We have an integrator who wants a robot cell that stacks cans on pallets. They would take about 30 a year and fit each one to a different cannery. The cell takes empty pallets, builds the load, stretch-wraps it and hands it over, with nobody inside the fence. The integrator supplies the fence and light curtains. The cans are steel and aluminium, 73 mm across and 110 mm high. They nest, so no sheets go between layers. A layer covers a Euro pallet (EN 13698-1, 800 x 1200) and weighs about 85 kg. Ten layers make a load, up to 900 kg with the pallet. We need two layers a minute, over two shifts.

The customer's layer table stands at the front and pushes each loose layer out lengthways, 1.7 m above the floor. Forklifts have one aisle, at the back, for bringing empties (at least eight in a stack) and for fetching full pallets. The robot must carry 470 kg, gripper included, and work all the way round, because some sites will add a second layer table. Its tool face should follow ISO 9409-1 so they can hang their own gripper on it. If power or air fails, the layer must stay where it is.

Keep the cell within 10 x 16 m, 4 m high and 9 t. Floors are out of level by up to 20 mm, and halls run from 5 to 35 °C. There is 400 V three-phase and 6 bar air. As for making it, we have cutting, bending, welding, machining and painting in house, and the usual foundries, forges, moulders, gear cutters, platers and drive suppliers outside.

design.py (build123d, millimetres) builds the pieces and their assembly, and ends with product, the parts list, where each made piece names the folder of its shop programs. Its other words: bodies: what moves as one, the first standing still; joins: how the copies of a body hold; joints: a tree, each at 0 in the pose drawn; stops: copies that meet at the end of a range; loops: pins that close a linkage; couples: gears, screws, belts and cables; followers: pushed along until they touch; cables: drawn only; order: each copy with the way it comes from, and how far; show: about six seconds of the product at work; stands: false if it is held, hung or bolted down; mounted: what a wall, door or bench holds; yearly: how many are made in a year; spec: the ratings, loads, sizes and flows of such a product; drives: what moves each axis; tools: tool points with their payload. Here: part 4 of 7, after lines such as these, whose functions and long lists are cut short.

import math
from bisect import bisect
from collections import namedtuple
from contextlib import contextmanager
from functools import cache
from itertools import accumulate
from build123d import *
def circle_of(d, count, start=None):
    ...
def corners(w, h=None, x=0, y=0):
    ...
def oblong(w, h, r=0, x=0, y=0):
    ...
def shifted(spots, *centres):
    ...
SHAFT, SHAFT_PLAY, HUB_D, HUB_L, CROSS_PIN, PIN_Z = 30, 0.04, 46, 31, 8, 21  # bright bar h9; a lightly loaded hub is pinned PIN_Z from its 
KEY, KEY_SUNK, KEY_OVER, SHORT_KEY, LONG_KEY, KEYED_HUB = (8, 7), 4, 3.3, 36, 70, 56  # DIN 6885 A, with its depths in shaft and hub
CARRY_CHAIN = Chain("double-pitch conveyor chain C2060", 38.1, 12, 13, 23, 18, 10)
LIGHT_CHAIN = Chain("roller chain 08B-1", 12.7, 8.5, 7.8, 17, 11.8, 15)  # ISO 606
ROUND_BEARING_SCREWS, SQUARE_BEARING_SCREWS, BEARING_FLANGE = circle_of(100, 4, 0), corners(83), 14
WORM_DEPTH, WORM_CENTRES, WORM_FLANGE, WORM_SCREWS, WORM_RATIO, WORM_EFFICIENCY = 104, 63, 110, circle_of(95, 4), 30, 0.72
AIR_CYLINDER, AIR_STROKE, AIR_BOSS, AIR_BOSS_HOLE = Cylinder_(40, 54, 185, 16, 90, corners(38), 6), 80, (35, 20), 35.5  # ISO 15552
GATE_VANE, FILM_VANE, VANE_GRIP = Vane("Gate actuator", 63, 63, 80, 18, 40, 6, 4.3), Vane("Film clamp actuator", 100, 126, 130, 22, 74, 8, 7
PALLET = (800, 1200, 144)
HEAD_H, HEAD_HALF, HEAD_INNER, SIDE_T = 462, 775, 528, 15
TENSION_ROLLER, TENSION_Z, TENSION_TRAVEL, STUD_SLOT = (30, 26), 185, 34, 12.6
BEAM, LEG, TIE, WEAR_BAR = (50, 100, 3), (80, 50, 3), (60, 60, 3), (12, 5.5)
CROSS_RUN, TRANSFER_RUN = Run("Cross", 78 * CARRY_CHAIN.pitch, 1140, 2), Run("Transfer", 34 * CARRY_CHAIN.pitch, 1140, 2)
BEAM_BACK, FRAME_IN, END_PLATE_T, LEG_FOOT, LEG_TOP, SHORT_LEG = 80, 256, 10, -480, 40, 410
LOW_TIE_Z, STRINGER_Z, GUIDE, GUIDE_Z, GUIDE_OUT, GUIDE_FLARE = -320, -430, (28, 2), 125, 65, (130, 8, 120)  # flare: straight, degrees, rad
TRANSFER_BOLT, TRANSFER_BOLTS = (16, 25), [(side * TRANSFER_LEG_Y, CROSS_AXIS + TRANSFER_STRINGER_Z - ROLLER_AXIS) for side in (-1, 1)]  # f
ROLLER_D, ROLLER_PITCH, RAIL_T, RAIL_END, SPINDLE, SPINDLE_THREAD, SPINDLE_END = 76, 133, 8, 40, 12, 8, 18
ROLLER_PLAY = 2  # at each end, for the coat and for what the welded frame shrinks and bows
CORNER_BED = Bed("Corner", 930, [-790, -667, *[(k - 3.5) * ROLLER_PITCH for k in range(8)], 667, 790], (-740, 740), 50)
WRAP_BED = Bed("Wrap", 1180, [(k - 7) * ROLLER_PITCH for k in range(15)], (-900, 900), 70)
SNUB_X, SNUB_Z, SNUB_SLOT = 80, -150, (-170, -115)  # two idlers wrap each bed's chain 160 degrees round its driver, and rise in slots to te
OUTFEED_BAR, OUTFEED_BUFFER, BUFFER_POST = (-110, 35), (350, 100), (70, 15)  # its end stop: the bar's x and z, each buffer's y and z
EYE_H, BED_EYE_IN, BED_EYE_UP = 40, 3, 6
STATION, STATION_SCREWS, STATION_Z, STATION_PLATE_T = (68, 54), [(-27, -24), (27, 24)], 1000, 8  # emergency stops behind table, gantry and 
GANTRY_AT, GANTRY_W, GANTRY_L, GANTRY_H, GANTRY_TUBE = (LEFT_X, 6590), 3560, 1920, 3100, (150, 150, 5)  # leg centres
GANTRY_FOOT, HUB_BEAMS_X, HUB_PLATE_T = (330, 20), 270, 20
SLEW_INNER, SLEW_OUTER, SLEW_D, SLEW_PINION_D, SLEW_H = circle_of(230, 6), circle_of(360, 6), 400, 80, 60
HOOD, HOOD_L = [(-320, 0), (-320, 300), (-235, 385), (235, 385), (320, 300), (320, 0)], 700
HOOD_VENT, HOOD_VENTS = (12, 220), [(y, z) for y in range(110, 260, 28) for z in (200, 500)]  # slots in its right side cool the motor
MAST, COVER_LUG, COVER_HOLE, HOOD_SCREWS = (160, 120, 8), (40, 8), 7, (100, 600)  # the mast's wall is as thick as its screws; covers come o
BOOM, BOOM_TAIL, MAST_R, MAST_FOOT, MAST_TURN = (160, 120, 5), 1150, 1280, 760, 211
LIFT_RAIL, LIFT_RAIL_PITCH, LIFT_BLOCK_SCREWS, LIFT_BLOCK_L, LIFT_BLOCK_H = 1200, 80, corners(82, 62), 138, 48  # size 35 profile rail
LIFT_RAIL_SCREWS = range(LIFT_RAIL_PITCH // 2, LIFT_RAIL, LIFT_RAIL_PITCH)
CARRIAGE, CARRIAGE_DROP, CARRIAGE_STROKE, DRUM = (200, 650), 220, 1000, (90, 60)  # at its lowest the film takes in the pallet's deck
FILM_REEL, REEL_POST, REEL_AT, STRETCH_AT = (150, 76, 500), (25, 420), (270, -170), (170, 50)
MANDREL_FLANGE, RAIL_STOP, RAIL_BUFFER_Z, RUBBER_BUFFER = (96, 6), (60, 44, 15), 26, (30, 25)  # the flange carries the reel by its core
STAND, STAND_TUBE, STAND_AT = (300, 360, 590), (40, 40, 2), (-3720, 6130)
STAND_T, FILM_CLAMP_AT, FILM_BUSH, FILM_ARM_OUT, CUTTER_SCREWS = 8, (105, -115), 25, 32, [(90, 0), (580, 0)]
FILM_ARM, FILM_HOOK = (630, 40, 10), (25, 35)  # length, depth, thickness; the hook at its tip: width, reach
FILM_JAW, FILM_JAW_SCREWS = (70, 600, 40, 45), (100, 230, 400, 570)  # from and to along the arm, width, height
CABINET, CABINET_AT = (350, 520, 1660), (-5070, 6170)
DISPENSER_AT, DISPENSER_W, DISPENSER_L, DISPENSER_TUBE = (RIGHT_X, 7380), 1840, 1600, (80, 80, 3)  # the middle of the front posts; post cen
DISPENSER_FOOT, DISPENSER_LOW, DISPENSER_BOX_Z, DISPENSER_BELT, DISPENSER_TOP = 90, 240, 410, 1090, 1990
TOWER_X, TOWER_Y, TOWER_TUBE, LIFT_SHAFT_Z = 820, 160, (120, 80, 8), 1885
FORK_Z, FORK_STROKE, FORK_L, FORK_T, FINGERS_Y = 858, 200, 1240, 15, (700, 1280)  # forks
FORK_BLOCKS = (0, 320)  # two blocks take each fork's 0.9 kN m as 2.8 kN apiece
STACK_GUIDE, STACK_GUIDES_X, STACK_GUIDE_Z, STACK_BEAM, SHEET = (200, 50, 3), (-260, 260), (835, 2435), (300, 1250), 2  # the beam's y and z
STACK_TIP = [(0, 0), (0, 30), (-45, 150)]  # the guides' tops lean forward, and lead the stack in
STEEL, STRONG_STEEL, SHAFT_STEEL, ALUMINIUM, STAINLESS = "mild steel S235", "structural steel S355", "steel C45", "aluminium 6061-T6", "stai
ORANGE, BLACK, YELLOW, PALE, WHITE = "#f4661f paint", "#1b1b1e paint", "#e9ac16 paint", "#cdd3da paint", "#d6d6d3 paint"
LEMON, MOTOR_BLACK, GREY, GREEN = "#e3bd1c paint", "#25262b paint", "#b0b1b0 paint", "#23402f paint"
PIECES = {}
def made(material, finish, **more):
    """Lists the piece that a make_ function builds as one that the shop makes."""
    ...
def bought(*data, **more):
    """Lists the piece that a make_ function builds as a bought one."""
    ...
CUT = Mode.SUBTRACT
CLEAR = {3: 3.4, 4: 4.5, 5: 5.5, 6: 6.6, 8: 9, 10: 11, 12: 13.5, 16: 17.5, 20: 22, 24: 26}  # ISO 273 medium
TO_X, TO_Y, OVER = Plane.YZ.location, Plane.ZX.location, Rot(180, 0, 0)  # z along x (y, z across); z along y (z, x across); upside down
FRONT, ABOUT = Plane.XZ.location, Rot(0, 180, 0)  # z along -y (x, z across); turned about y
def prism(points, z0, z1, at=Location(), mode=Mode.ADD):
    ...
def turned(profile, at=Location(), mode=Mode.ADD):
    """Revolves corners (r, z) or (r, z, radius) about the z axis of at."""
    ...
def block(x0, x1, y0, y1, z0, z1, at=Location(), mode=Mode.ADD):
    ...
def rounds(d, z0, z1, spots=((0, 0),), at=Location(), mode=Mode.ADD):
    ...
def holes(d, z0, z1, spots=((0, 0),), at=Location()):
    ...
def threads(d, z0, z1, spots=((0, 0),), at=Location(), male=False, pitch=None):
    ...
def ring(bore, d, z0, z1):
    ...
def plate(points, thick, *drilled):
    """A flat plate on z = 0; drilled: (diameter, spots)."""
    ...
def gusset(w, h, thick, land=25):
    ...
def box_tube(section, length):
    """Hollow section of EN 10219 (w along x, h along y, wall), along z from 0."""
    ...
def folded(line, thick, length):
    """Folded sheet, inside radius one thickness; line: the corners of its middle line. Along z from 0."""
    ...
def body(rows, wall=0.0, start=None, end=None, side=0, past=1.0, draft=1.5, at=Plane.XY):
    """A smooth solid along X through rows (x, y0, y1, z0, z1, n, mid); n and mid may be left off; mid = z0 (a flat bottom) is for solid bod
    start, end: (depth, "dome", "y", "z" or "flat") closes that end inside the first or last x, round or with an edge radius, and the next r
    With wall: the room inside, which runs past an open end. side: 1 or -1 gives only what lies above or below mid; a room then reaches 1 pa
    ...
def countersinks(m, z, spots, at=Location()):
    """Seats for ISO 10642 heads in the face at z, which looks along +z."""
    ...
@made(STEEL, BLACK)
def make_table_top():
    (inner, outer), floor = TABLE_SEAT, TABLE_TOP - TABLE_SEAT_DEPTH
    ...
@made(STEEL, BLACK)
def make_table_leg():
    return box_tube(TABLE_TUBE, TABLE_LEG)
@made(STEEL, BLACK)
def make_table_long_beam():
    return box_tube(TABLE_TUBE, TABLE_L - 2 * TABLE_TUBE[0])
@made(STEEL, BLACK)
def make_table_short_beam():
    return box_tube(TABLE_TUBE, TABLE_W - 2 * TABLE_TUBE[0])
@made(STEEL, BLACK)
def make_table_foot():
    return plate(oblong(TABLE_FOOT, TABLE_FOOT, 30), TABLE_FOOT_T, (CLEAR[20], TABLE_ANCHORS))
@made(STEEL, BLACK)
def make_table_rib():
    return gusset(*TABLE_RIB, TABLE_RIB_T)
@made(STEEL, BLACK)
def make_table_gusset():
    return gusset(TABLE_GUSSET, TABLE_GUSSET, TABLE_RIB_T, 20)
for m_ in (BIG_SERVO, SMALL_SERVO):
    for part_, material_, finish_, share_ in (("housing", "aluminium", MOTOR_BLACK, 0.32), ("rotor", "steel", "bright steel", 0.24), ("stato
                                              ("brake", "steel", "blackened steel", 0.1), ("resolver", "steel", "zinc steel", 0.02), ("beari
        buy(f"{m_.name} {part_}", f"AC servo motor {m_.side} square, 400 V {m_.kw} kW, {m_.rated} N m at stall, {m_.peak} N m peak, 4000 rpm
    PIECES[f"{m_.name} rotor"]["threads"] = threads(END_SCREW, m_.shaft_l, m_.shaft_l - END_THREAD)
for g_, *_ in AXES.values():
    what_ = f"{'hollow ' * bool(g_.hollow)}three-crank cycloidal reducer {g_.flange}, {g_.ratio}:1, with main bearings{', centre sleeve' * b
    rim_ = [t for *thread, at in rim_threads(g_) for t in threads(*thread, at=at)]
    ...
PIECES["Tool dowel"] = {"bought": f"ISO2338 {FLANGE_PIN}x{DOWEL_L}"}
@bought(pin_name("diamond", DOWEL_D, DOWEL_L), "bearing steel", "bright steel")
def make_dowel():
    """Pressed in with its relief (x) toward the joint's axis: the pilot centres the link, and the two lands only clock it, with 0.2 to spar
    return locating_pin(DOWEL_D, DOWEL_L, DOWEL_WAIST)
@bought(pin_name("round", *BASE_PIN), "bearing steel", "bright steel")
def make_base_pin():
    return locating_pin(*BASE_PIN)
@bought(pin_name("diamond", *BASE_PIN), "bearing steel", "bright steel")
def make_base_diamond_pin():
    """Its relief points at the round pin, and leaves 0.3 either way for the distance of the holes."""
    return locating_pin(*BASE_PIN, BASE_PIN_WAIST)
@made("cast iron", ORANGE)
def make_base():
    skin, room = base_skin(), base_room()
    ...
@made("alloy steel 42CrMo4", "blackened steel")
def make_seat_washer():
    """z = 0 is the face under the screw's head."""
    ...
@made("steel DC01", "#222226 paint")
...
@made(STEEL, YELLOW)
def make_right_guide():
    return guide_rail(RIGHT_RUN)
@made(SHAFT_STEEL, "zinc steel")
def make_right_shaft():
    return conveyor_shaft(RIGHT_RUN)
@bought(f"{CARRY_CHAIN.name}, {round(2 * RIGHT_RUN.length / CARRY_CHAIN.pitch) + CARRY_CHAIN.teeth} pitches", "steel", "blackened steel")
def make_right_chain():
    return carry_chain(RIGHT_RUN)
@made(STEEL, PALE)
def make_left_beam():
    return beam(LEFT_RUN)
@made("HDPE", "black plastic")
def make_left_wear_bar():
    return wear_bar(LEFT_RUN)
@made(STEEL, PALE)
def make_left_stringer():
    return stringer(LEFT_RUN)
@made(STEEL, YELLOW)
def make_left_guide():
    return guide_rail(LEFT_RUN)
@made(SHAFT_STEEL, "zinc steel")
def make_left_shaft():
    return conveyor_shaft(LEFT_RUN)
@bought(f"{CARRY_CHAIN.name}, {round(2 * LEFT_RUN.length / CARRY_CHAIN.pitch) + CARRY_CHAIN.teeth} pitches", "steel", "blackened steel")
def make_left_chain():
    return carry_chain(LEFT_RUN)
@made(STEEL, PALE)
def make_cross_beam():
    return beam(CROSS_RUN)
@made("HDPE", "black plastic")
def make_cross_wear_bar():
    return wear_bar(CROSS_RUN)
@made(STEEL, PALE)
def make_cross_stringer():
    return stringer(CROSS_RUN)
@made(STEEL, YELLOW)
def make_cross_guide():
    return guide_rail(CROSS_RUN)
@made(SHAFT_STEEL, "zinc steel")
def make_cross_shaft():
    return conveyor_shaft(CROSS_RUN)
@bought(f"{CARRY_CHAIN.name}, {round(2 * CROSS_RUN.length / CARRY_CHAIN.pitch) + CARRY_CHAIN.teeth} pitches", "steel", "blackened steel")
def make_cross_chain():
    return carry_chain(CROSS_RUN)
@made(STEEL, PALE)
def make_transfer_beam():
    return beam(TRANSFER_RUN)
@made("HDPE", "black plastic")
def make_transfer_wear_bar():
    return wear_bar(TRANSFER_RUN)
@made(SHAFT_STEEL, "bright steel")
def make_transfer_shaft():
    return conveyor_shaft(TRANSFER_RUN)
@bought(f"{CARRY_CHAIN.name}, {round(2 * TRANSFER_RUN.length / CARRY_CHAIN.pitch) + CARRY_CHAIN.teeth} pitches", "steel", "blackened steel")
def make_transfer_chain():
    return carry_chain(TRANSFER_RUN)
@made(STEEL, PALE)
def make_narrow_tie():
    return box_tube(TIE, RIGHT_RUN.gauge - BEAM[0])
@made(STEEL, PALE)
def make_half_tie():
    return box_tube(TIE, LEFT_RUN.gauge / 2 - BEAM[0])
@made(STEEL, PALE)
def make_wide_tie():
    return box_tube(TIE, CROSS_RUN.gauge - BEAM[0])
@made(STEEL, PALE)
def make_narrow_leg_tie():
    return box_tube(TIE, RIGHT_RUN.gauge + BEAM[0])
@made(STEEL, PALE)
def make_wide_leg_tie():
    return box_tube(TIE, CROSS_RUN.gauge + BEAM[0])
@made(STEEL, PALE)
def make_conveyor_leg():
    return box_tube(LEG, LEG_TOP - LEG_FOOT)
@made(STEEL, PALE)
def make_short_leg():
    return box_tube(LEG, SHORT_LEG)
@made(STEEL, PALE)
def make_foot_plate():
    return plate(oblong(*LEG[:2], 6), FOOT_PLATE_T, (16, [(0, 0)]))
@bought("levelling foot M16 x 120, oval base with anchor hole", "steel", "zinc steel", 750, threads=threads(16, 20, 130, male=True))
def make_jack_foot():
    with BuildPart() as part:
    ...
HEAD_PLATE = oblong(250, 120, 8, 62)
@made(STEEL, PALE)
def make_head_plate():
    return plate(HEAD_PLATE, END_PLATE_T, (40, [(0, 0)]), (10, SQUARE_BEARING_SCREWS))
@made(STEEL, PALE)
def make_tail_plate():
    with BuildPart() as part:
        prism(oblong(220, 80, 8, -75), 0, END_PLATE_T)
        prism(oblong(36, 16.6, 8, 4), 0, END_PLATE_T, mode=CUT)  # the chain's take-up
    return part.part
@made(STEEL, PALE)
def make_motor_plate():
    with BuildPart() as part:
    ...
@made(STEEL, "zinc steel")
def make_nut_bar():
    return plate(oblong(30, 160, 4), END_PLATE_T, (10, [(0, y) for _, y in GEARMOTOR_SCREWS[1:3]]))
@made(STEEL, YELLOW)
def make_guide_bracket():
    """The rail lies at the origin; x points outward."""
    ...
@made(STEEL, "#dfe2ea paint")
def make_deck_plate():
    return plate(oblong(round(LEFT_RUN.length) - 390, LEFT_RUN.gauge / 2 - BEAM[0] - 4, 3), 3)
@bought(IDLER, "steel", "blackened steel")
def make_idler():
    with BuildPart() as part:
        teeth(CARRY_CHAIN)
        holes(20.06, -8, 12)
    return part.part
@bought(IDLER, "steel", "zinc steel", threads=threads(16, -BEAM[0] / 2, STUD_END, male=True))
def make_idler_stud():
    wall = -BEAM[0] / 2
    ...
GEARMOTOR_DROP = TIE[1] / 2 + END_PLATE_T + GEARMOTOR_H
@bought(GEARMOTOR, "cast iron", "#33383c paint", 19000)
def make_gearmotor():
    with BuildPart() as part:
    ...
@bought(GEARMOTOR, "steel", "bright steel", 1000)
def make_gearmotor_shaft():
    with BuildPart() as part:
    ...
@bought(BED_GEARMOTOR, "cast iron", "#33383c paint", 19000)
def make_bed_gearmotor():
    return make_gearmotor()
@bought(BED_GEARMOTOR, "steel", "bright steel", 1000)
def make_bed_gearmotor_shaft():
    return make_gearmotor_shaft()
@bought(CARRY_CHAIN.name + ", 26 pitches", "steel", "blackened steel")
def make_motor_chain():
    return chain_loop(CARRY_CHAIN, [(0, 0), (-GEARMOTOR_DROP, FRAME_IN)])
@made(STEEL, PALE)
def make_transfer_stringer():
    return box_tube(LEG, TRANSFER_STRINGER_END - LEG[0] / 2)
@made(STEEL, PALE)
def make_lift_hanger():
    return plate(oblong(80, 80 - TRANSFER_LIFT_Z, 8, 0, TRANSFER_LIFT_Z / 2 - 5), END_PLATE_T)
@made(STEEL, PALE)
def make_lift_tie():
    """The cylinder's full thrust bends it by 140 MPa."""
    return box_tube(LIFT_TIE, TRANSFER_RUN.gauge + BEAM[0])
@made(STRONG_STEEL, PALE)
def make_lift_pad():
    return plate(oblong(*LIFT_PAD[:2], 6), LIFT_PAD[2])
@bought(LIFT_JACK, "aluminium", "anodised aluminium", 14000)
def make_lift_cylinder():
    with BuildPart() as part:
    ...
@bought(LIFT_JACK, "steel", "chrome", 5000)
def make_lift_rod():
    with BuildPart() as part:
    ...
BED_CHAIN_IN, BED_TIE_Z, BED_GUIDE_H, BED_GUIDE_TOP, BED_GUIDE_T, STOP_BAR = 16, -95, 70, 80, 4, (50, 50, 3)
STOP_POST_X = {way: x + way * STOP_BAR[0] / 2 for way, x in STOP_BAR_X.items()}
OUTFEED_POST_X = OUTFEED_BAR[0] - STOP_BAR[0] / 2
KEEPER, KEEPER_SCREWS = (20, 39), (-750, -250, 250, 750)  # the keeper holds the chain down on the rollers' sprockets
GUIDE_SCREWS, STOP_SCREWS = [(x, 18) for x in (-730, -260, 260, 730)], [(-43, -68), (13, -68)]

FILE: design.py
def bed_rail(bed, d, tapped=(), notches=(), snubs=False, bolts=()):
    """y = 0 is the rollers' axis."""
    end, (low, high) = bed.rollers[-1] + RAIL_END, SNUB_SLOT
    half = [(SNUB_X + 35, -200, 8), (SNUB_X + 70, -130)] * snubs + [(end - 420, -130), (end - 360, -200), (end, -200, 8), (end, 28, 8)]
    with BuildPart() as part:
        prism(half + [(-x, *rest) for x, *rest in half[::-1]], 0, RAIL_T)
        for x in notches:
            prism(oblong(104, 260, 10, x, 0), 0, RAIL_T, mode=CUT)
        for x in (-SNUB_X, SNUB_X) * snubs:
            prism(oblong(STUD_SLOT, high - low + STUD_SLOT, 6, x, (low + high) / 2), 0, RAIL_T, mode=CUT)
        holes(d, 0, RAIL_T, [(x, 0) for x in bed.rollers])
        if tapped:
            holes(8, 0, RAIL_T, tapped)
        if bolts:
            holes(CLEAR[TRANSFER_BOLT[0]], 0, RAIL_T, bolts)
    return part.part


@made(STEEL, PALE)
def make_corner_drive_rail():
    return bed_rail(CORNER_BED, SPINDLE + 0.3, GUIDE_SCREWS, snubs=True)


@made(STEEL, PALE)
def make_corner_far_rail():
    return bed_rail(CORNER_BED, SPINDLE_THREAD, shifted(STOP_SCREWS, *[(x, 0) for x in STOP_POST_X.values()]), (-TRANSFER_RUN.gauge / 2, TRANSFER_RUN.gauge / 2), bolts=TRANSFER_BOLTS)


@made(STEEL, PALE)
def make_wrap_drive_rail():
    return bed_rail(WRAP_BED, SPINDLE + 0.3, GUIDE_SCREWS, snubs=True)


@made(STEEL, PALE)
def make_wrap_far_rail():
    return bed_rail(WRAP_BED, SPINDLE_THREAD)


def bed_roller(bed):
    """z = 0 is the drive rail's inner face."""
    with BuildPart() as part:
        teeth(LIGHT_CHAIN, Pos(0, 0, BED_CHAIN_IN))
        rounds(24, ROLLER_PLAY, bed.width - ROLLER_PLAY)
        rounds(ROLLER_D, 30, bed.width - ROLLER_PLAY - 4)
        holes(SPINDLE + 0.1, 0, bed.width)
    return part.part


def bed_spindle(bed):
    """Fast in the far rail, and free to slide in the drive rail."""
    head = -RAIL_T - ROLLER_PLAY
    with BuildPart() as part:
        rounds(SPINDLE, head, bed.width)
        rounds(SPINDLE_THREAD, bed.width, bed.width + SPINDLE_END)
        prism(circle_of(20.8, 6), head - 6.5, head)
    return part.part


def bed_wheels(bed, snub_z):
    """The chain's sprockets (height, place along the bed), and the two snubs among them."""
    snubs = [(snub_z, SNUB_X), (snub_z, -SNUB_X)]
    return [(0, bed.rollers[0]), (0, bed.rollers[-1]), snubs[0], (BED_TIE_Z - GEARMOTOR_DROP, 0), snubs[1]], snubs


def bed_pitches(bed):
    return 2 * round(chain_pitches(LIGHT_CHAIN, *bed_wheels(bed, SNUB_Z)) / 2)


def snub_height(bed):
    return taut_height(lambda z: bed_wheels(bed, z), bed_pitches(bed), SNUB_Z)


def bed_chain(bed):
    return chain_loop(LIGHT_CHAIN, *bed_wheels(bed, snub_height(bed)), passed=[(0, x) for x in bed.rollers])


SNUB, SNUB_END = "idler sprocket 08B-1, 15 teeth, on a bearing stud M12", -BED_CHAIN_IN - RAIL_T - 15


@bought(SNUB, "steel", "blackened steel")
def make_snub_idler():
    with BuildPart() as part:
        teeth(LIGHT_CHAIN)
        holes(20.06, -8, 12)
    return part.part


@bought(SNUB, "steel", "zinc steel", threads=threads(12, -BED_CHAIN_IN, SNUB_END, male=True))
def make_snub_stud():
    with BuildPart() as part:
        turned([(0, SNUB_END), (6, SNUB_END), (6, -BED_CHAIN_IN), (16, -BED_CHAIN_IN), (16, -3.6), (10, -3.6), (10, 8.7), (0, 8.7)])
        prism(circle_of(27.7, 6), 8.7, 16)
    return part.part


def bed_guide(bed):
    """An angle on the drive rail that covers the chain; y points down from its top."""
    with BuildPart() as part:
        prism([(0, 0), (bed.guide, 0), (bed.guide, BED_GUIDE_T), (BED_GUIDE_T, BED_GUIDE_T), (BED_GUIDE_T, BED_GUIDE_H), (0, BED_GUIDE_H)], bed.rollers[0], bed.rollers[-1])
        holes(CLEAR[8], 0, BED_GUIDE_T, [(BED_GUIDE_TOP - z, x) for x, z in GUIDE_SCREWS], TO_X)
        holes(CLEAR[6], 0, BED_GUIDE_T, [(z, BED_GUIDE_T + RAIL_T + BED_CHAIN_IN) for z in KEEPER_SCREWS], TO_Y)
    return part.part


@bought("conveyor roller 76 x 894 with ball bearings and 08B sprocket", "steel", "zinc steel", 5600)
def make_corner_roller():
    return bed_roller(CORNER_BED)


@bought("roller spindle 12 x 958, hexagon head, shoulder and M8 end", "steel", "zinc steel", threads=threads(SPINDLE_THREAD, CORNER_BED.width, CORNER_BED.width + SPINDLE_END, male=True))
def make_corner_spindle():
    return bed_spindle(CORNER_BED)


@bought(f"{LIGHT_CHAIN.name}, {bed_pitches(CORNER_BED)} pitches", "steel", "blackened steel")
def make_corner_chain():
    return bed_chain(CORNER_BED)


@made(STEEL, PALE)
def make_corner_motor_tie():
    return box_tube(TIE, CORNER_BED.width)


@made(STEEL, PALE)
def make_corner_leg_tie():
    return box_tube(TIE, CORNER_BED.width + 2 * RAIL_T)


@made(STEEL, PALE)
def make_corner_stringer():
    return box_tube(LEG, 2 * CORNER_BED.legs[1] - LEG[0])


@made(STEEL, YELLOW)
def make_corner_guide():
    return bed_guide(CORNER_BED)


CORNER_GUARD, CORNER_GUARD_L, GUARD_END_T = [(0, 0), (65, 0), (65, 45)], CORNER_BED.rollers[-1] + RAIL_END, 3


@made("steel DC01", PALE)
def make_corner_guard():
    """Over the spindles' heads. In two halves, as the brake is 1250 long."""
    return folded(CORNER_GUARD, SHEET, CORNER_GUARD_L)


@made("steel DC01", PALE)
def make_corner_guard_end():
    """x runs outward from the drive rail's outer face."""
    return plate([(-25, -460, 4), (70, -460, 4), (85, -200), (85, BED_GUIDE_TOP, 4), (-25, BED_GUIDE_TOP, 4)], GUARD_END_T)


@bought("conveyor roller 76 x 1144 with ball bearings and 08B sprocket", "steel", "zinc steel", 7000)
def make_wrap_roller():
    return bed_roller(WRAP_BED)


@bought("roller spindle 12 x 1208, hexagon head, shoulder and M8 end", "steel", "zinc steel", threads=threads(SPINDLE_THREAD, WRAP_BED.width, WRAP_BED.width + SPINDLE_END, male=True))
def make_wrap_spindle():
    return bed_spindle(WRAP_BED)


@bought(f"{LIGHT_CHAIN.name}, {bed_pitches(WRAP_BED)} pitches", "steel", "blackened steel")
def make_wrap_chain():
    return bed_chain(WRAP_BED)


@made(STEEL, PALE)
def make_wrap_motor_tie():
    return box_tube(TIE, WRAP_BED.width)


@made(STEEL, PALE)
def make_wrap_leg_tie():
    return box_tube(TIE, WRAP_BED.width + 2 * RAIL_T)


@made(STEEL, PALE)
def make_wrap_stringer():
    return box_tube(LEG, 2 * WRAP_BED.legs[1] - LEG[0])


@made(STEEL, LEMON)
def make_wrap_guide():
    return bed_guide(WRAP_BED)


def chain_keeper(bed):
    with BuildPart() as part:
        prism(oblong(*KEEPER), bed.rollers[0], bed.rollers[-1])
        holes(6, KEEPER[1] / 2 - 24, KEEPER[1] / 2, [(z, 0) for z in KEEPER_SCREWS], TO_Y)
    return part.part


@made("HDPE", "black plastic")
def make_corner_chain_keeper():
    return chain_keeper(CORNER_BED)


@made("HDPE", "black plastic")
def make_wrap_chain_keeper():
    return chain_keeper(WRAP_BED)


@made(STEEL, YELLOW)
def make_stop_bar():
    return box_tube(STOP_BAR, CORNER_BED.width + 2 * RAIL_T)


@made(STEEL, YELLOW)
def make_stop_post():
    """Its foot straddles a spindle's nut."""
    return plate([(-4, -84, 6), (30, -84, 6), (30, 130, 6), (-30, 130, 6), (-30, 60, 6), (-60, 20, 6), (-60, -84, 6), (-26, -84, 6), (-26, 12, 10), (-4, 12, 10)],
                 END_PLATE_T, (CLEAR[8], STOP_SCREWS))


@made(STEEL, PALE)
def make_outfeed_plate():
    """A head plate that runs on, with a notch for the stop bar."""
    back, front, floor = OUTFEED_POST_X, OUTFEED_POST_X + STOP_BAR[0] + 1, OUTFEED_BAR[1] - STOP_BAR[1] / 2
    _, (end, low, r), (_, high, _), _ = HEAD_PLATE
    return plate([(back - 30, low, 30), (end, low, r), (end, high, r), (front, high), (front, floor), (back, floor), (back, high), (back - 30, high, r)],
                 END_PLATE_T, (40, [(0, 0)]), (10, SQUARE_BEARING_SCREWS))


@made(STEEL, YELLOW)
def make_buffer_post():
    """A tonne at 0.2 m/s presses each buffer in by 8 with 3.3 kN, which bends the post by 50 MPa."""
    (w, thick), low = BUFFER_POST, OUTFEED_BAR[1] - STOP_BAR[1] / 2 - OUTFEED_BUFFER[1]
    return plate([(-w / 2, low), (w / 2, low), (w / 2, 25, 12), (-w / 2, 25, 12)], thick, (8, [(0, 0)]))


@made(STEEL, YELLOW)
def make_transfer_guide():
    return ring(GUIDE[0] - 2 * GUIDE[1], GUIDE[0], 0, TRANSFER_GUIDE_L)


STALK, STALK_Z, CHAIN_TOP = (12, 170), GUIDE_Z - 22, pitch_r(CARRY_CHAIN) + CARRY_CHAIN.height / 2


@made(STEEL, "zinc steel")
def make_sensor_stalk():
    return ring(0, STALK[0], 0, STALK[1])


@made(STEEL, YELLOW)
def make_sensor_peg():
    return ring(0, STALK[0], -BED_EYE_UP, EYE_H)


@bought("photoelectric sensor 24 V, background suppression, with rod clip", "ABS", "#6d6a6c plastic", 70)
def make_photo_eye():
    """It looks along -y, and its clip slides on the rod."""
    with BuildPart() as part:
        prism(oblong(24, 56, 4, 0, 14), 0, EYE_H)
        rounds(14, 14, 16, [(0, EYE_H / 2)], FRONT)
        holes(STALK[0], 0, EYE_H)
    return part.part


JUNCTION_BOX, CLIP_SCREWS = (280, 250, 140), [(65, -22), (95, -22)]


def leg_clip(y, screws):
    block(-LEG[0] / 2 - 4, LEG[0] / 2 + 12, y - 30, y + 30, -40, 4)
    block(-LEG[0] / 2, LEG[0] / 2, y - 30, y + 30, -40, 0, mode=CUT)
    holes(8, 0, LEG[0], screws, TO_X)


@bought("stainless junction box 280 x 250 x 140 with leg clip, terminals, air regulator, soft-start dump valve and five solenoid valves", "stainless steel", "#8e8b7e paint", 5200,
        threads=threads(8, LEG[0] / 2 + 12, LEG[0] / 2, CLIP_SCREWS, TO_X))
def make_junction_box():
    """z = 0 is its back, on a leg's outer face."""
    w, h, d = JUNCTION_BOX
    with BuildPart() as part:
        prism(oblong(w - 6, h - 6, 3, 185), 0, d - 16)
        prism(oblong(w, h, 5, 185), d - 16, d)
        rounds(20, d, d + 6, [(295, 0)])
        rounds(40, -60, 70, [(60, 343)], TO_Y)
        block(315, 345, 20, 60, 45, 75)
        leg_clip(80, CLIP_SCREWS)
    return part.part


SENSOR_BOX, SENSOR_BOX_Z, SENSOR_BOX_SCREWS = (100, 100, 60), -125, [(-15, -22), (15, -22)]


@bought("sensor terminal box 100 x 100 x 60, IP65, with leg clip and two glands", "steel", "#8e8b7e paint", 600, threads=threads(8, LEG[0] / 2 + 12, LEG[0] / 2, SENSOR_BOX_SCREWS, TO_X))
def make_sensor_box():
    w, h, d = SENSOR_BOX
    with BuildPart() as part:
        prism(oblong(w - 3, h - 3, 5), 0, d - 14)
        prism(oblong(w, h, 6), d - 14, d)
        holes(7, d - 3, d, corners(w - 16, h - 16))
        rounds(20, w / 2 - 2, w / 2 + 20, [(-18, 24), (18, 24)], TO_X)
        leg_clip(0, SENSOR_BOX_SCREWS)
    return part.part


TRAY, TRAY_Y, TRAY_MESH = (2800, 130, 50, 3), -510, 100  # length, width, height, wire
TRAY_CLIPS, TRAY_SCREW = [Pos(x - CROSS_RUN.length / 2, 0) for x in frames_x(CROSS_RUN)], [(0, -30)]


@bought("wire mesh cable tray 130 x 50 with three beam clamps", "steel", "zinc steel", 2300,
        threads=[thread for clip in TRAY_CLIPS for thread in threads(8, TIE[0] / 2 + 12, TIE[0] / 2, TRAY_SCREW, clip * TO_X)])
def make_cable_tray():
    """It lies on the cross conveyor's leg ties. Its wires are drawn square."""
    length, w, h, wire = TRAY
    with BuildPart() as part:
        with Locations(*[(x, 0, h / 2) for x in range(-length // 2, length // 2 + 1, TRAY_MESH)]):
            Box(wire, w, h)
        block(-length, length, wire - w / 2, w / 2 - wire, wire, h, mode=CUT)
        with Locations((0, 0, wire / 2), *[(0, y, z) for y, z in corners(w - wire, h - wire, 0, h / 2)]):
            Box(length, wire, wire)
        for clip in TRAY_CLIPS:
            block(-TIE[0] / 2 - 4, TIE[0] / 2 + 12, -12, 12, -45, wire + 1, clip)
            block(-TIE[0] / 2, TIE[0] / 2, -12, 12, -45, 0, clip, CUT)
            holes(8, 0, TIE[0], TRAY_SCREW, clip * TO_X)
    return part.part


@bought("Euro pallet 800 x 1200, EN 13698-1", "pine", "pine", 22000, prop=True)
def make_pallet():
    w, length, h = PALLET
    with BuildPart() as part:
        for x, wide in ((-350, 100), (0, 145), (350, 100)):
            prism(oblong(wide, length, 0, x), 0, 22)
            for y in (-527.5, 0, 527.5):
                prism(oblong(wide, 145, 0, x, y), 22, 100)
        for y in (-527.5, 0, 527.5):
            prism(oblong(w, 145, 0, 0, y), 100, 122)
        for x, wide in ((-327.5, 145), (-164, 100), (0, 145), (164, 100), (327.5, 145)):
            prism(oblong(wide, length, 0, x), 122, h)
    return part.part


@bought("test load in stretch film", "LDPE", "#e4e4e6 plastic", 90000, prop=True)
def make_wrapped_load():
    rows = [(0, -385, 385, -560, 560, 7, 0), (200, -390, 390, -560, 560, 6, 0), (330, -370, 340, -500, 500, 4, 0), (450, -340, 130, -340, 340, 3.5, 0), (560, -335, 40, -280, 280, 4, 0), (720, -330, 30, -260, 260, 4, 0)]
    with BuildPart() as part:
        add(body(rows, end=(40, "flat"), draft=0, at=Plane((0, 0, 0), (0, 0, 1), (0, 1, 0))))
    return part.part


# ---------------------------------------------------------------- Stretch wrapper


@made(STEEL, WHITE)
def make_gantry_leg():
    return box_tube(GANTRY_TUBE, GANTRY_H - GANTRY_FOOT[1] - 5)


@made(STEEL, WHITE)
def make_gantry_cap():
    return plate(oblong(*GANTRY_TUBE[:2], 10), 5, (6, [(0, 0)]))


@made(STEEL, WHITE)
def make_gantry_long_beam():
    return box_tube(GANTRY_TUBE, GANTRY_W - GANTRY_TUBE[0])


@made(STEEL, WHITE)
def make_gantry_short_beam():
    return box_tube(GANTRY_TUBE, GANTRY_L - GANTRY_TUBE[0])


GANTRY_ANCHORS = circle_of(250, 4, 0)


@made(STEEL, WHITE, threads=threads(20, GANTRY_FOOT[1], 0, GANTRY_ANCHORS))
def make_gantry_foot():
    return plate(oblong(GANTRY_FOOT[0], GANTRY_FOOT[0], 12), GANTRY_FOOT[1], (22, corners(260)), (20, GANTRY_ANCHORS))


@made(STEEL, WHITE)
def make_gantry_gusset():
    return gusset(150, 160, END_PLATE_T, 15)


SLEW_PINION_Y = (SLEW_D + SLEW_PINION_D + 1) / 2
SLIP_RING_D, SLIP_RING_PIN, SLIP_RING_BUSH, SLIP_RING_SCREWS, SLEW_RISER = 80, 20, 44, circle_of(98, 3, 60), 40


@made(STEEL, WHITE)
def make_gearbox_riser():
    return plate(oblong(120, 120, 12), SLEW_RISER, (50, [(0, 0)]), (CLEAR[8], WORM_SCREWS))


@made(STEEL, WHITE)
def make_hub_plate():
    return plate(oblong(2 * HUB_BEAMS_X + 100, 700, 12), HUB_PLATE_T, (SLIP_RING_D + 1, [(0, 0)]), (5, SLIP_RING_SCREWS), (CLEAR[12], SLEW_INNER), (40, [(0, SLEW_PINION_Y)]), (CLEAR[8], shifted(WORM_SCREWS, (0, SLEW_PINION_Y))))


SLEW = "slewing ring reducer set, module 4, 100 and 20 teeth"  # a toothed ring and its pinion, in no housing, drawn as pitch cylinders


@bought(SLEW, "steel", "blackened steel", 13000, threads=threads(12, 0, -26, SLEW_INNER))
def make_slewing_inner_ring():
    with BuildPart() as part:
        turned([(95, 0), (140, 0), (140, -25), (148, -25), (148, -40), (140, -40), (140, 10 - SLEW_H), (95, 10 - SLEW_H)])
        holes(12, -26, 0, SLEW_INNER)
    return part.part


@bought(SLEW, "steel", "blackened steel", 23000, threads=threads(12, -SLEW_H, 26 - SLEW_H, SLEW_OUTER))
def make_slewing_outer_ring():
    with BuildPart() as part:
        turned([(SLEW_D / 2, -10), (140.05, -10), (140.05, -24.9), (148.05, -24.9), (148.05, -40.1), (140.05, -40.1), (140.05, -SLEW_H), (SLEW_D / 2, -SLEW_H)])
        holes(12, -SLEW_H, 26 - SLEW_H, SLEW_OUTER)
    return part.part


SLEW_PIN_Z = -50


@bought(SLEW, "steel", "blackened steel", 1200)
def make_slewing_pinion():
    with BuildPart() as part:
        rounds(SLEW_PINION_D, -42, -10)
        rounds(HUB_D, SLEW_PIN_Z - 8, -42)
        holes(SHAFT + SHAFT_PLAY, -SLEW_H, 0)
        holes(CROSS_PIN, -HUB_D, HUB_D, [(0, SLEW_PIN_Z)], TO_X)
    return part.part


@made(SHAFT_STEEL, "zinc steel")
def make_slewing_shaft():
    return shaft_bar(SLEW_PIN_Z - HUB_PLATE_T - SLEW_RISER - 8, 0, [SLEW_PIN_Z - HUB_PLATE_T - SLEW_RISER], worm=True)


SLIP_RING = "slip ring, 12 ways, 400 V 10 A"


@bought(SLIP_RING, "aluminium", "black plastic", 900)
def make_slip_ring():
    with BuildPart() as part:
        turned([(20.05, -45), (SLIP_RING_D / 2, -45), (SLIP_RING_D / 2, HUB_PLATE_T), (55, HUB_PLATE_T), (55, HUB_PLATE_T + 5), (0, HUB_PLATE_T + 5), (0, 10.1), (25.1, 10.1), (25.1, -0.1), (20.05, -0.1)])
        holes(CLEAR[5], HUB_PLATE_T, HUB_PLATE_T + 5, SLIP_RING_SCREWS)
    return part.part


@bought(SLIP_RING, "aluminium", "anodised aluminium", 250)
def make_slip_ring_rotor():
    pin = SLIP_RING_PIN / 2
    with BuildPart() as part:
        turned([(0, -SLEW_H - 15), (pin - 3, -SLEW_H - 15), (pin, -SLEW_H - 12), (pin, 1 - SLEW_H), (20, 1 - SLEW_H), (20, 0), (25, 0), (25, 10), (0, 10)])
    return part.part


@bought("soft rubber coupling bush 20 x 44 x 20, 40 Shore A", "rubber NR", "black rubber", 28)
def make_slip_ring_bush():
    """It takes the slip ring's rotor round, and gives as far as the slewing ring runs out.."""
    return ring(SLIP_RING_PIN - 0.6, SLIP_RING_BUSH + 0.6, 0, HUB_PLATE_T)

@made("steel DC01", WHITE)
def make_hood():
    with BuildPart() as part:
        add(folded(HOOD, SHEET, HOOD_L))
        holes(COVER_HOLE, -HOOD_L, HOOD_L, [(COVER_LUG[0] / 2, z) for z in HOOD_SCREWS], TO_X)
        for spot in HOOD_VENTS:
            prism(oblong(*HOOD_VENT, 4, *spot), 0, HOOD_L, TO_X, CUT)
    return part.part


@made(STEEL, WHITE)
def make_cover_lug():
    side, thick = COVER_LUG
    return plate(oblong(side, side), thick, (6, [(0, 0)]))


@made("steel DC01", WHITE)
def make_hood_end():
    return plate(HOOD, SHEET)


@made(STEEL, LEMON)
def make_boom_plate():
    with BuildPart() as part:
        rounds(SLEW_D - 10, 0, HUB_PLATE_T)
        holes(CLEAR[12], 0, HUB_PLATE_T, SLEW_OUTER)
        holes(SLIP_RING_BUSH, 0, HUB_PLATE_T)
        holes(25, 0, HUB_PLATE_T, [(58, 0)])  # for the leads of the slip ring
    return part.part


HUB_Z = GANTRY_H - GANTRY_TUBE[1] - HUB_PLATE_T
BOOM_Z = HUB_Z - SLEW_H - HUB_PLATE_T - BOOM[1] / 2
MAST_L = BOOM_Z - BOOM[1] / 2 - MAST_FOOT
MAST_RAIL_Z = 60


@made(STEEL, LEMON)
def make_boom():
    with BuildPart() as part:
        add(box_tube(BOOM, BOOM_TAIL + MAST_R + BOOM[0] / 2))
        holes(25, 0, BOOM[1], [(BOOM_TAIL, 0)], TO_Y)  # cable way
    return part.part


@made(STEEL, LEMON)
def make_mast():
    with BuildPart() as part:
        add(box_tube(MAST, MAST_L))
        holes(8, 0, BOOM[0], [(0, MAST_RAIL_Z + z) for z in LIFT_RAIL_SCREWS], TO_X)
    return part.part


@made(STEEL, LEMON)
def make_mast_brace():
    return plate([(0, 330), (250, 0), (330, 0), (0, 435)], END_PLATE_T)


PROFILE_RAIL = f"profile rail and long carriage 35, flange type, {LIFT_RAIL} long, 60 kN, 1.4 kN m"


@bought(PROFILE_RAIL, "steel", "blackened steel", 7600)
def make_lift_rail():
    """Along y from 0; z = 0 is its back."""
    with BuildPart() as part:
        prism([(-17, 0), (17, 0), (17, 10), (13, 10), (13, 18), (17, 18), (17, 29), (-17, 29), (-17, 18), (-13, 18), (-13, 10), (-17, 10)], -LIFT_RAIL, 0, FRONT)
        holes(CLEAR[8], 0, 29, [(0, y) for y in LIFT_RAIL_SCREWS])
        holes(14, 17, 29, [(0, y) for y in LIFT_RAIL_SCREWS])
    return part.part


@bought(PROFILE_RAIL, "steel", "bright steel", 1900, threads=threads(10, LIFT_BLOCK_H, LIFT_BLOCK_H - 18, LIFT_BLOCK_SCREWS))
def make_lift_block():
    with BuildPart() as part:
        half = [(17.05, 29.05), (17.05, 17.95), (13.05, 17.95), (13.05, 11), (32, 11), (32, LIFT_BLOCK_H - 18), (50, LIFT_BLOCK_H - 18), (50, LIFT_BLOCK_H)]
        prism(half + [(-x, z) for x, z in half[::-1]], -LIFT_BLOCK_L / 2, LIFT_BLOCK_L / 2, FRONT)
        holes(10, LIFT_BLOCK_H - 18, LIFT_BLOCK_H, LIFT_BLOCK_SCREWS)
    return part.part


ROPE_EYE = 400


@made(STEEL, LEMON)
def make_carriage_plate():
    return plate(oblong(*CARRIAGE, 8, 0, CARRIAGE[1] / 2 - CARRIAGE_DROP), END_PLATE_T, (CLEAR[10], LIFT_BLOCK_SCREWS), (14, [(0, ROPE_EYE)]))


STRETCH_SCREWS = [(0, -100), (0, 100)]


@made(STEEL, LEMON)
def make_carriage_shelf():
    return plate([(0, 100), (0, -100), (200, -260, 60), (360, -260, 80), (360, -60, 60), (270, 180, 40), (80, 180, 40)], END_PLATE_T, (10, shifted(STRETCH_SCREWS, STRETCH_AT)))


@made(STEEL, LEMON)
def make_reel_post():
    return ring(0, REEL_POST[0], 0, REEL_POST[1])


@bought("film reel mandrel for 76 cores, bore 25, with flange and thrust bearing", "PA6", "black plastic", 900)
def make_reel_mandrel():
    with BuildPart() as part:
        rounds(MANDREL_FLANGE[0], 0, MANDREL_FLANGE[1])
        rounds(FILM_REEL[1] - 1, 0, REEL_POST[1])
        holes(REEL_POST[0] + 0.3, 0, REEL_POST[1])
    return part.part


@made(STEEL, LEMON)
def make_rail_stop():
    w, h, thick = RAIL_STOP
    return plate(oblong(w, h, 0, 0, h / 2), thick, (8, [(0, RAIL_BUFFER_Z)]))

PIECES["Fork stop"] = PIECES["Rail stop"] | {"finish": PALE}


@bought("rubber buffer 30 x 25 with M8 stud", "rubber NR", "black rubber", 35, threads=threads(8, 0, -12, male=True))
def make_rubber_buffer():
    d, h = RUBBER_BUFFER
    with BuildPart() as part:
        turned([(0, -12), (4, -12), (4, 0), (d / 2, 0), (d / 2, h, 2), (0, h)])
    return part.part


@bought("stretch film reel 500 on a 76 core", "LDPE", "#d9d2c8 plastic", 6000, prop=True)
def make_film_reel():
    return ring(FILM_REEL[1], FILM_REEL[0], 0, FILM_REEL[2])


@bought("pre-stretch head for 500 film, 200 %, geared rubber rollers, idler and 24 V film-break switch", "aluminium", "#3a3428 paint", 17000)
def make_stretch_head():
    """The rollers turn in bearings and are geared together in the upper housing; drawn as one with their frame"""
    with BuildPart() as part:
        prism(oblong(130, 230, 15), 0, 15)
        rounds(70, 15, 535, [(-25, -42), (-25, 42)])
        rounds(36, 15, 535, [(40, -55), (40, 55)])
        prism(oblong(130, 170, 15), 535, 575)
        holes(CLEAR[10], 0, 15, STRETCH_SCREWS)
    return part.part


DRUM_L, DRUM_SET_Z, ROPE = DRUM[1] + 22, DRUM[1] + 12, 6


@bought("grooved rope drum 90 x 60, bore 30 with keyway, tapped for two set screws", "steel", "blackened steel", threads=hub_threads(DRUM_SET_Z))
def make_rope_drum():
    d, w = DRUM
    with BuildPart() as part:
        turned([(0, 0), (d / 2 + 14, 0), (d / 2 + 14, 5), (d / 2, 5), (d / 2, w - 5), (d / 2 + 14, w - 5), (d / 2 + 14, w), (0, w)])
        keyed_hub(0, DRUM_L, DRUM_SET_Z)
    return part.part


HOIST_OUT, HOIST_SIDE = BOOM[0] / 2 + LIFT_BLOCK_H + (END_PLATE_T + DRUM[0] + ROPE) / 2, BOOM[1] / 2 + END_PLATE_T


@made(STEEL, LEMON)
def make_hoist_plate():
    return plate(oblong(300, 170, 10, -70), END_PLATE_T, (40, [(0, 0)]), (CLEAR[8], WORM_SCREWS))


HOIST_END = DRUM[1] / 2 - HOIST_SIDE - DRUM_L
HOIST_KEYSEATS = [end_keyseat(HOIST_END, -1, LONG_KEY)]


@made(SHAFT_STEEL, "zinc steel")
def make_hoist_shaft():
    return shaft_bar(HOIST_END, 0, keyseats=HOIST_KEYSEATS, worm=True)


@made(STEEL, LEMON)
def make_stand_post():
    return box_tube(STAND_TUBE, STAND[2] - STAND_T)


@made(STEEL, LEMON)
def make_stand_rung():
    return box_tube(STAND_TUBE, STAND[0] - STAND_TUBE[0])


@made(STEEL, LEMON)
def make_stand_foot():
    return plate(oblong(60, 110, 6, 0, 25), STAND_T, (CLEAR[12], [(0, 55)]))


FILM_PIVOT_Z = FILM_JAW[3] + FILM_ARM[1] / 2
FILM_JAW_AT, FILM_JAW_HOLES = (FILM_CLAMP_AT[0] + FILM_ARM_OUT + FILM_ARM[2] / 2, FILM_CLAMP_AT[1]), [(0, y) for y in FILM_JAW_SCREWS]


@made(STEEL, LEMON)
def make_stand_top():
    """A tongue carries the jaw out to the arm's tip."""
    near_left, near_right, (right, far, r), far_left = oblong(STAND[0] + 50, STAND[1] + 50, 8)
    left, tip = 2 * FILM_JAW_AT[0] - right, FILM_JAW_AT[1] + FILM_JAW[1]
    return plate([near_left, near_right, (right, tip, r), (left, tip, r), (left - 60, far, 30), far_left], STAND_T, (200, [(0, 0)]), (CLEAR[8], shifted(FILM_JAW_HOLES, FILM_JAW_AT)))


@bought("rubber-metal rail 40 x 45 x 530, tapped M8 in its steel back", "rubber NR", "black rubber", 2600, threads=threads(8, 0, 12, FILM_JAW_HOLES))
def make_film_jaw():
    first, last, w, h = FILM_JAW
    with BuildPart() as part:
        prism([(-w / 2, 0), (w / 2, 0), (w / 2, h, 4), (-w / 2, h, 4)], -last, -first, FRONT)
        holes(8, 0, 12, FILM_JAW_HOLES)
    return part.part


@made(STEEL, LEMON)
def make_film_clamp_bracket():
    half = FILM_VANE.ears + 14
    return plate([(-half, -FILM_PIVOT_Z), (half, -FILM_PIVOT_Z), (half, 30, 12), (-half, 30, 12)], SIDE_T, (FILM_BUSH, [(0, 0)]), (FILM_VANE.screw, [(y, x) for x, y in vane_screws(FILM_VANE)]))


@bought("dry plain bush 22 x 25 x 15", "bronze", "bronze")
def make_film_clamp_bush():
    return ring(FILM_VANE.bore + 0.12, FILM_BUSH + 0.06, -SIDE_T, 0)


@made(STAINLESS, "stainless steel")
def make_film_clamp_journal():
    return ring(0, FILM_VANE.bore, -VANE_GRIP, FILM_ARM_OUT)


@bought(vane_name(FILM_VANE), "aluminium", ANODISED, 2600)
def make_film_clamp_actuator():
    return vane_housing(FILM_VANE)


@bought(vane_name(FILM_VANE), "steel", "bright steel", 1500)
def make_film_clamp_actuator_hub():
    return vane_hub(FILM_VANE)


@made(STAINLESS, "stainless steel")
def make_film_clamp_arm():
    """Its hook keeps the web from sliding off the tip, and comes down just beyond the jaw."""
    (length, depth, thick), (hook, reach) = FILM_ARM, FILM_HOOK
    low = -depth / 2
    return plate([(low, low, 18), (length - hook, low, 4), (length - hook, low - reach, 10), (length, low - reach, 10), (length, -low, 18), (low, -low, 18)], thick, (5, CUTTER_SCREWS))


@bought("impulse hot-wire film cutter 530 long, 24 V, guarded, with air jets", "aluminium", ANODISED, 190)
def make_film_cutter():
    (first, _), (last, _) = CUTTER_SCREWS
    return plate(oblong(last - first + 40, 18, 3, (first + last) / 2), 10, (CLEAR[5], CUTTER_SCREWS))


CABINET_DOOR = Pos(-CABINET[0] / 2, 0, 1250) * Rot(0, 0, -90) * FRONT


@bought("control cabinet 350 x 520 x 1660, 400 V 32 A, with mains isolator, breaker, PLC, safety relay, contactors, inverters and touch screen", "steel", GREY, 95000,
        threads=threads(20, 0, -8, [(0, -210)], CABINET_DOOR) + threads(20, CABINET[2], CABINET[2] - 8, [(60, 0)]))
def make_cabinet():
    w, d, h = CABINET
    with BuildPart() as part:
        prism(oblong(w, d, 6), 100, h)
        prism(oblong(w - 16, d - 16), 108, h - 8, mode=CUT)
        prism(oblong(w - 40, h - 150, 6, 0, h / 2 + 50), d / 2, d / 2 + 5, FRONT)
        prism(oblong(170, 170, 6, 0, h - 270), d / 2, d / 2 + 14, FRONT)  # filter fan
        for k in range(6):
            prism(oblong(140, 10, 0, 0, h - 330 + 24 * k), d / 2 + 8, d / 2 + 14, FRONT, CUT)
        prism(oblong(200, 150, 6), 0, 6, CABINET_DOOR)
        rounds(28, 0, 14, [(x, -140) for x in (-75, -25, 25, 75)], CABINET_DOOR)
        holes(20, -8, 0, [(0, -210)], CABINET_DOOR)
        holes(20, h - 8, h, [(60, 0)])
    return part.part


@bought(PIECES["Cabinet"]["bought"], "steel", BLACK, 9000)
def make_cabinet_plinth():
    return box_tube((*CABINET[:2], 8), 100)


@bought("emergency stop button, two break contacts, M20", "ABS", "#c0281e plastic", 40, threads=threads(20, 0, -8, male=True))
def make_stop_button():
    with BuildPart() as part:
        turned([(0, -30), (10, -30), (10, 0), (15, 0), (15, 16), (20, 16), (20, 30, 8), (0, 30)])
    return part.part


@bought("emergency stop box 68 x 68 x 54, IP65, with gland", "PC", "#e6c019 plastic", 130, threads=threads(20, STATION[1], STATION[1] - 8))
def make_stop_box():
    side, depth = STATION
    with BuildPart() as part:
        prism(oblong(side, side, 5), 0, depth)
        holes(50, 4, depth - 8)
        rounds(18, side / 2, side / 2 + 16, [(0, 20)], FRONT)
        holes(20, depth - 8, depth)
        holes(CLEAR[4], 0, 8, STATION_SCREWS)
        holes(9, 8, depth, STATION_SCREWS)
    return part.part


@made(STEEL, PALE)
def make_station_plate():
    return plate(oblong(STATION[0], STATION[0], 5), STATION_PLATE_T, (4, STATION_SCREWS))


@bought("signal tower 24 V on an M20 pole", "PC", "#b3262c plastic", 750, threads=threads(20, 0, -8, male=True))
def make_signal_tower():
    with BuildPart() as part:
        turned([(0, -20), (10, -20), (10, 0), (24, 0), (24, 8), (9, 8), (9, 290), (24, 290), (24, 540, 8), (0, 540)])
    return part.part


# ---------------------------------------------------------------- Pallet dispenser

POST = DISPENSER_TUBE[0]
TOWER_FOOT, TOWER_DROP, TOWER_RAIL_Z = DISPENSER_LOW - POST / 2, 95, 250
TOWER_FACE = TOWER_X - TOWER_TUBE[0] / 2
FORK_FACE, CHEEK_X = TOWER_FACE - LIFT_BLOCK_H - FORK_T, TOWER_FACE + 25
LIFT_DRUM_X = FORK_FACE + (FORK_T + DRUM[1]) / 2
LIFT_BOX_X = TOWER_X + TOWER_TUBE[0] / 2 + END_PLATE_T
LUG_Z, COVER_MID = DISPENSER_TOP - SHEET / 2 - COVER_LUG[1], 155
COVER_SCREWS = [(LIFT_BOX_X - COVER_LUG[0] / 2, COVER_MID + y) for y in (-35, 35)]


@made(STEEL, PALE)
def make_dispenser_post():
    return box_tube(DISPENSER_TUBE, DISPENSER_BELT + POST / 2 - DISPENSER_FOOT)


@made(STEEL, PALE)
def make_dispenser_tie():
    return box_tube(DISPENSER_TUBE, DISPENSER_W - POST)


@made(STEEL, PALE)
def make_dispenser_rail():
    return box_tube(DISPENSER_TUBE, DISPENSER_L - POST)


@made(STEEL, PALE)
def make_dispenser_tower():
    with BuildPart() as part:
        add(box_tube(TOWER_TUBE, LIFT_SHAFT_Z - TOWER_DROP - TOWER_FOOT))
        holes(8, 0, TOWER_TUBE[0], [(0, TOWER_RAIL_Z + z) for z in LIFT_RAIL_SCREWS], TO_X)
    return part.part


@made(STEEL, PALE)
def make_tower_head():
    """Takes the cover on both towers, and the gearbox on one."""
    top, lap = LUG_Z - LIFT_SHAFT_Z, 210
    with BuildPart() as part:
        prism(oblong(140, top + lap, 10, 0, (top - lap) / 2), 0, END_PLATE_T)
        holes(40, 0, END_PLATE_T)
        holes(CLEAR[8], -END_PLATE_T, 0, WORM_SCREWS, OVER)
        countersinks(8, 0, WORM_SCREWS, OVER)
    return part.part


@made(STEEL, PALE)
def make_bearing_cheek():
    """Its tongue stands in the tower's mouth. The gearbox's screws are reached through it.."""
    tongue = TOWER_TUBE[1] / 2 - TOWER_TUBE[2] - 0.5
    half = [(tongue, -TOWER_DROP - 40, 4), (tongue, -TOWER_DROP), (75, -TOWER_DROP, 20), (75, 75, 30)]
    return plate(half + [(-x, *rest) for x, *rest in half[::-1]], END_PLATE_T, (40, [(0, 0)]), (20, WORM_SCREWS),
                 (10, [tuple(Vector(spot).rotate(Axis.Z, 45))[:2] for spot in SQUARE_BEARING_SCREWS]))


LIFT_SHOULDER, LIFT_KEYSEATS = LIFT_BOX_X + SLEW_RISER, [keyseat(way * (DRUM_L - LIFT_DRUM_X), way, LONG_KEY) for way in (1, -1)]
LIFT_MUFF_X = round((CHEEK_X + LIFT_BOX_X) / 2)


@made(SHAFT_STEEL, "bright steel")
def make_dispenser_shaft():
    """A bearing stands 64 from each rope: nine pallets bend it by 35 MPa at the keyseats."""
    return shaft_bar(-CHEEK_X - END_PLATE_T, LIFT_MUFF_X, keyseats=[*LIFT_KEYSEATS, end_keyseat(LIFT_MUFF_X, 1, SHORT_KEY)])


@made(SHAFT_STEEL, "bright steel")
def make_dispenser_stub():
    return shaft_bar(0, LIFT_SHOULDER - LIFT_MUFF_X, keyseats=[STUB_KEYSEAT], worm=True)


FORK_BLOCK_UP, FORK_TOP, FORK_EYE = 110, FORK_BLOCKS[-1] + 100, FORK_BLOCKS[-1] + 75
FORK_SCREWS = shifted(LIFT_BLOCK_SCREWS, *[(0, y) for y in FORK_BLOCKS])


@made(STEEL, PALE)
def make_fork_plate():
    low = -FORK_BLOCK_UP - 50
    return plate(oblong(140, FORK_TOP - low, 8, 0, (FORK_TOP + low) / 2), FORK_T, (CLEAR[10], FORK_SCREWS), (14, [(way * (DRUM[0] + ROPE) / 2, FORK_EYE) for way in (-1, 1)]))


@made(STEEL, PALE)
def make_fork_arm():
    return box_tube(TIE, FORK_L)


FINGER_DROP, FINGER_PROFILE, FINGER_SOCKET, FINGER_SUNK = 75, [(15, -65), (15, 110), (11, 120)], AIR_CYLINDER.rod + 1, (15, 10)
SLEEVE, FINGER_LUG_T = (40, 4.5, 172), 25  # the sleeve takes the stack's weight off the piston rod; the lug takes the cylinder's boss


@made(STEEL, PALE)
def make_finger_lug():
    return plate(oblong(90, 150, 8, 0, 30), FINGER_LUG_T, (AIR_BOSS_HOLE, [(0, 0)]), (CLEAR[6], AIR_CYLINDER.screws))


@made(STEEL, PALE)
def make_finger_sleeve():
    d, wall, length = SLEEVE
    return ring(d - 2 * wall, d, 0, length)


@made(SHAFT_STEEL, "zinc steel")
def make_finger():
    """Clears the stack by 27, and reaches 53 under the second pallet's deck."""
    back, tip = FINGER_PROFILE[0][1], FINGER_PROFILE[-1][1]
    with BuildPart() as part:
        turned([(0, back), *FINGER_PROFILE, (0, tip)])
        holes(FINGER_SOCKET, back, 0)
        holes(CLEAR[8], 0, tip)
        holes(*FINGER_SUNK, tip)
    return part.part


PANEL_W, PANEL_BACK = 440, 25  # the lower panels end short of the posts' middles


@made("steel DC01", PALE)
def make_dispenser_panel():
    return plate(oblong(PANEL_W - PANEL_BACK, DISPENSER_BELT - DISPENSER_LOW - 40, 3), SHEET)


@made(STEEL, PALE)
def make_dispenser_sill():
    return box_tube(DISPENSER_TUBE, PANEL_W - COVER_HALF + (DISPENSER_W - POST) / 2)


HOUSING_TOP, HOUSING = 1770, [(-PANEL_W, 55), (-PANEL_W, 0), (-1, 0), (-1, 80)]


@made("steel DC01", PALE)
def make_tower_housing():
    return folded(HOUSING, SHEET, HOUSING_TOP - DISPENSER_BELT - POST / 2)


COVER_HALF = DISPENSER_W / 2 + 20
COVER = [(-20, HOUSING_TOP), (-20, DISPENSER_TOP - 30), (10, DISPENSER_TOP), (300, DISPENSER_TOP), (330, DISPENSER_TOP - 30), (330, HOUSING_TOP)]
GUARD_W, GUARD_Z = 240, (1420, 2070)
GUARD = [(0, -20), (GUARD_W, -20), (GUARD_W, 330), (0, 330)]


@made("steel DC01", YELLOW)
def make_shaft_cover():
    """In two halves, as the brake is 1250 long."""
    with BuildPart() as part:
        add(folded(COVER, SHEET, COVER_HALF))
        holes(COVER_HOLE, LUG_Z, DISPENSER_TOP + SHEET, COVER_SCREWS, TO_Y)
    return part.part


@made("steel DC01", YELLOW)
def make_cover_end():
    return plate(COVER, SHEET)


@made("steel DC01", PALE)
def make_drive_guard():
    return folded(GUARD, SHEET, GUARD_Z[1] - GUARD_Z[0])


@made("steel DC01", PALE)
def make_guard_lid():
    return plate(oblong(GUARD_W, 352, 4, GUARD_W / 2 + 1, 155), SHEET)


@made(STEEL, PALE)
def make_beam_spacer():
    return box_tube(DISPENSER_TUBE, STACK_BEAM[0] - TOWER_Y - (POST + TOWER_TUBE[1]) / 2)


@made(STEEL, PALE)
def make_stack_guide():
    return box_tube(STACK_GUIDE, STACK_GUIDE_Z[1] - STACK_GUIDE_Z[0])


@made("steel DC01", PALE)
def make_stack_guide_tip():
    return folded(STACK_TIP, STACK_GUIDE[2], STACK_GUIDE[0])


# ---------------------------------------------------------------- Placing copies, and the record of what holds and moves them

UP, DOWN, EAST, WEST, NORTH, SOUTH = (0, 0, 1), (0, 0, -1), (1, 0, 0), (-1, 0, 0), (0, 1, 0), (0, -1, 0)
STANDARDS = {"Cap screw": "ISO4762", "Hex bolt": "ISO4017", "Sunk screw": "ISO10642", "Set screw": "ISO4026"}  # cap screws are of class 12.9, sunk screws and bolts 10.9
PLACES, BODIES, STEPS = {}, {"frame": []}, [[]]
JOINS, JOINTS, STOPS, COUPLES, DRIVES, LOOPS, FOLLOWERS, CABLES, MOUNTED, TOOLS = [], [], [], [], [], [], [], [], [], []
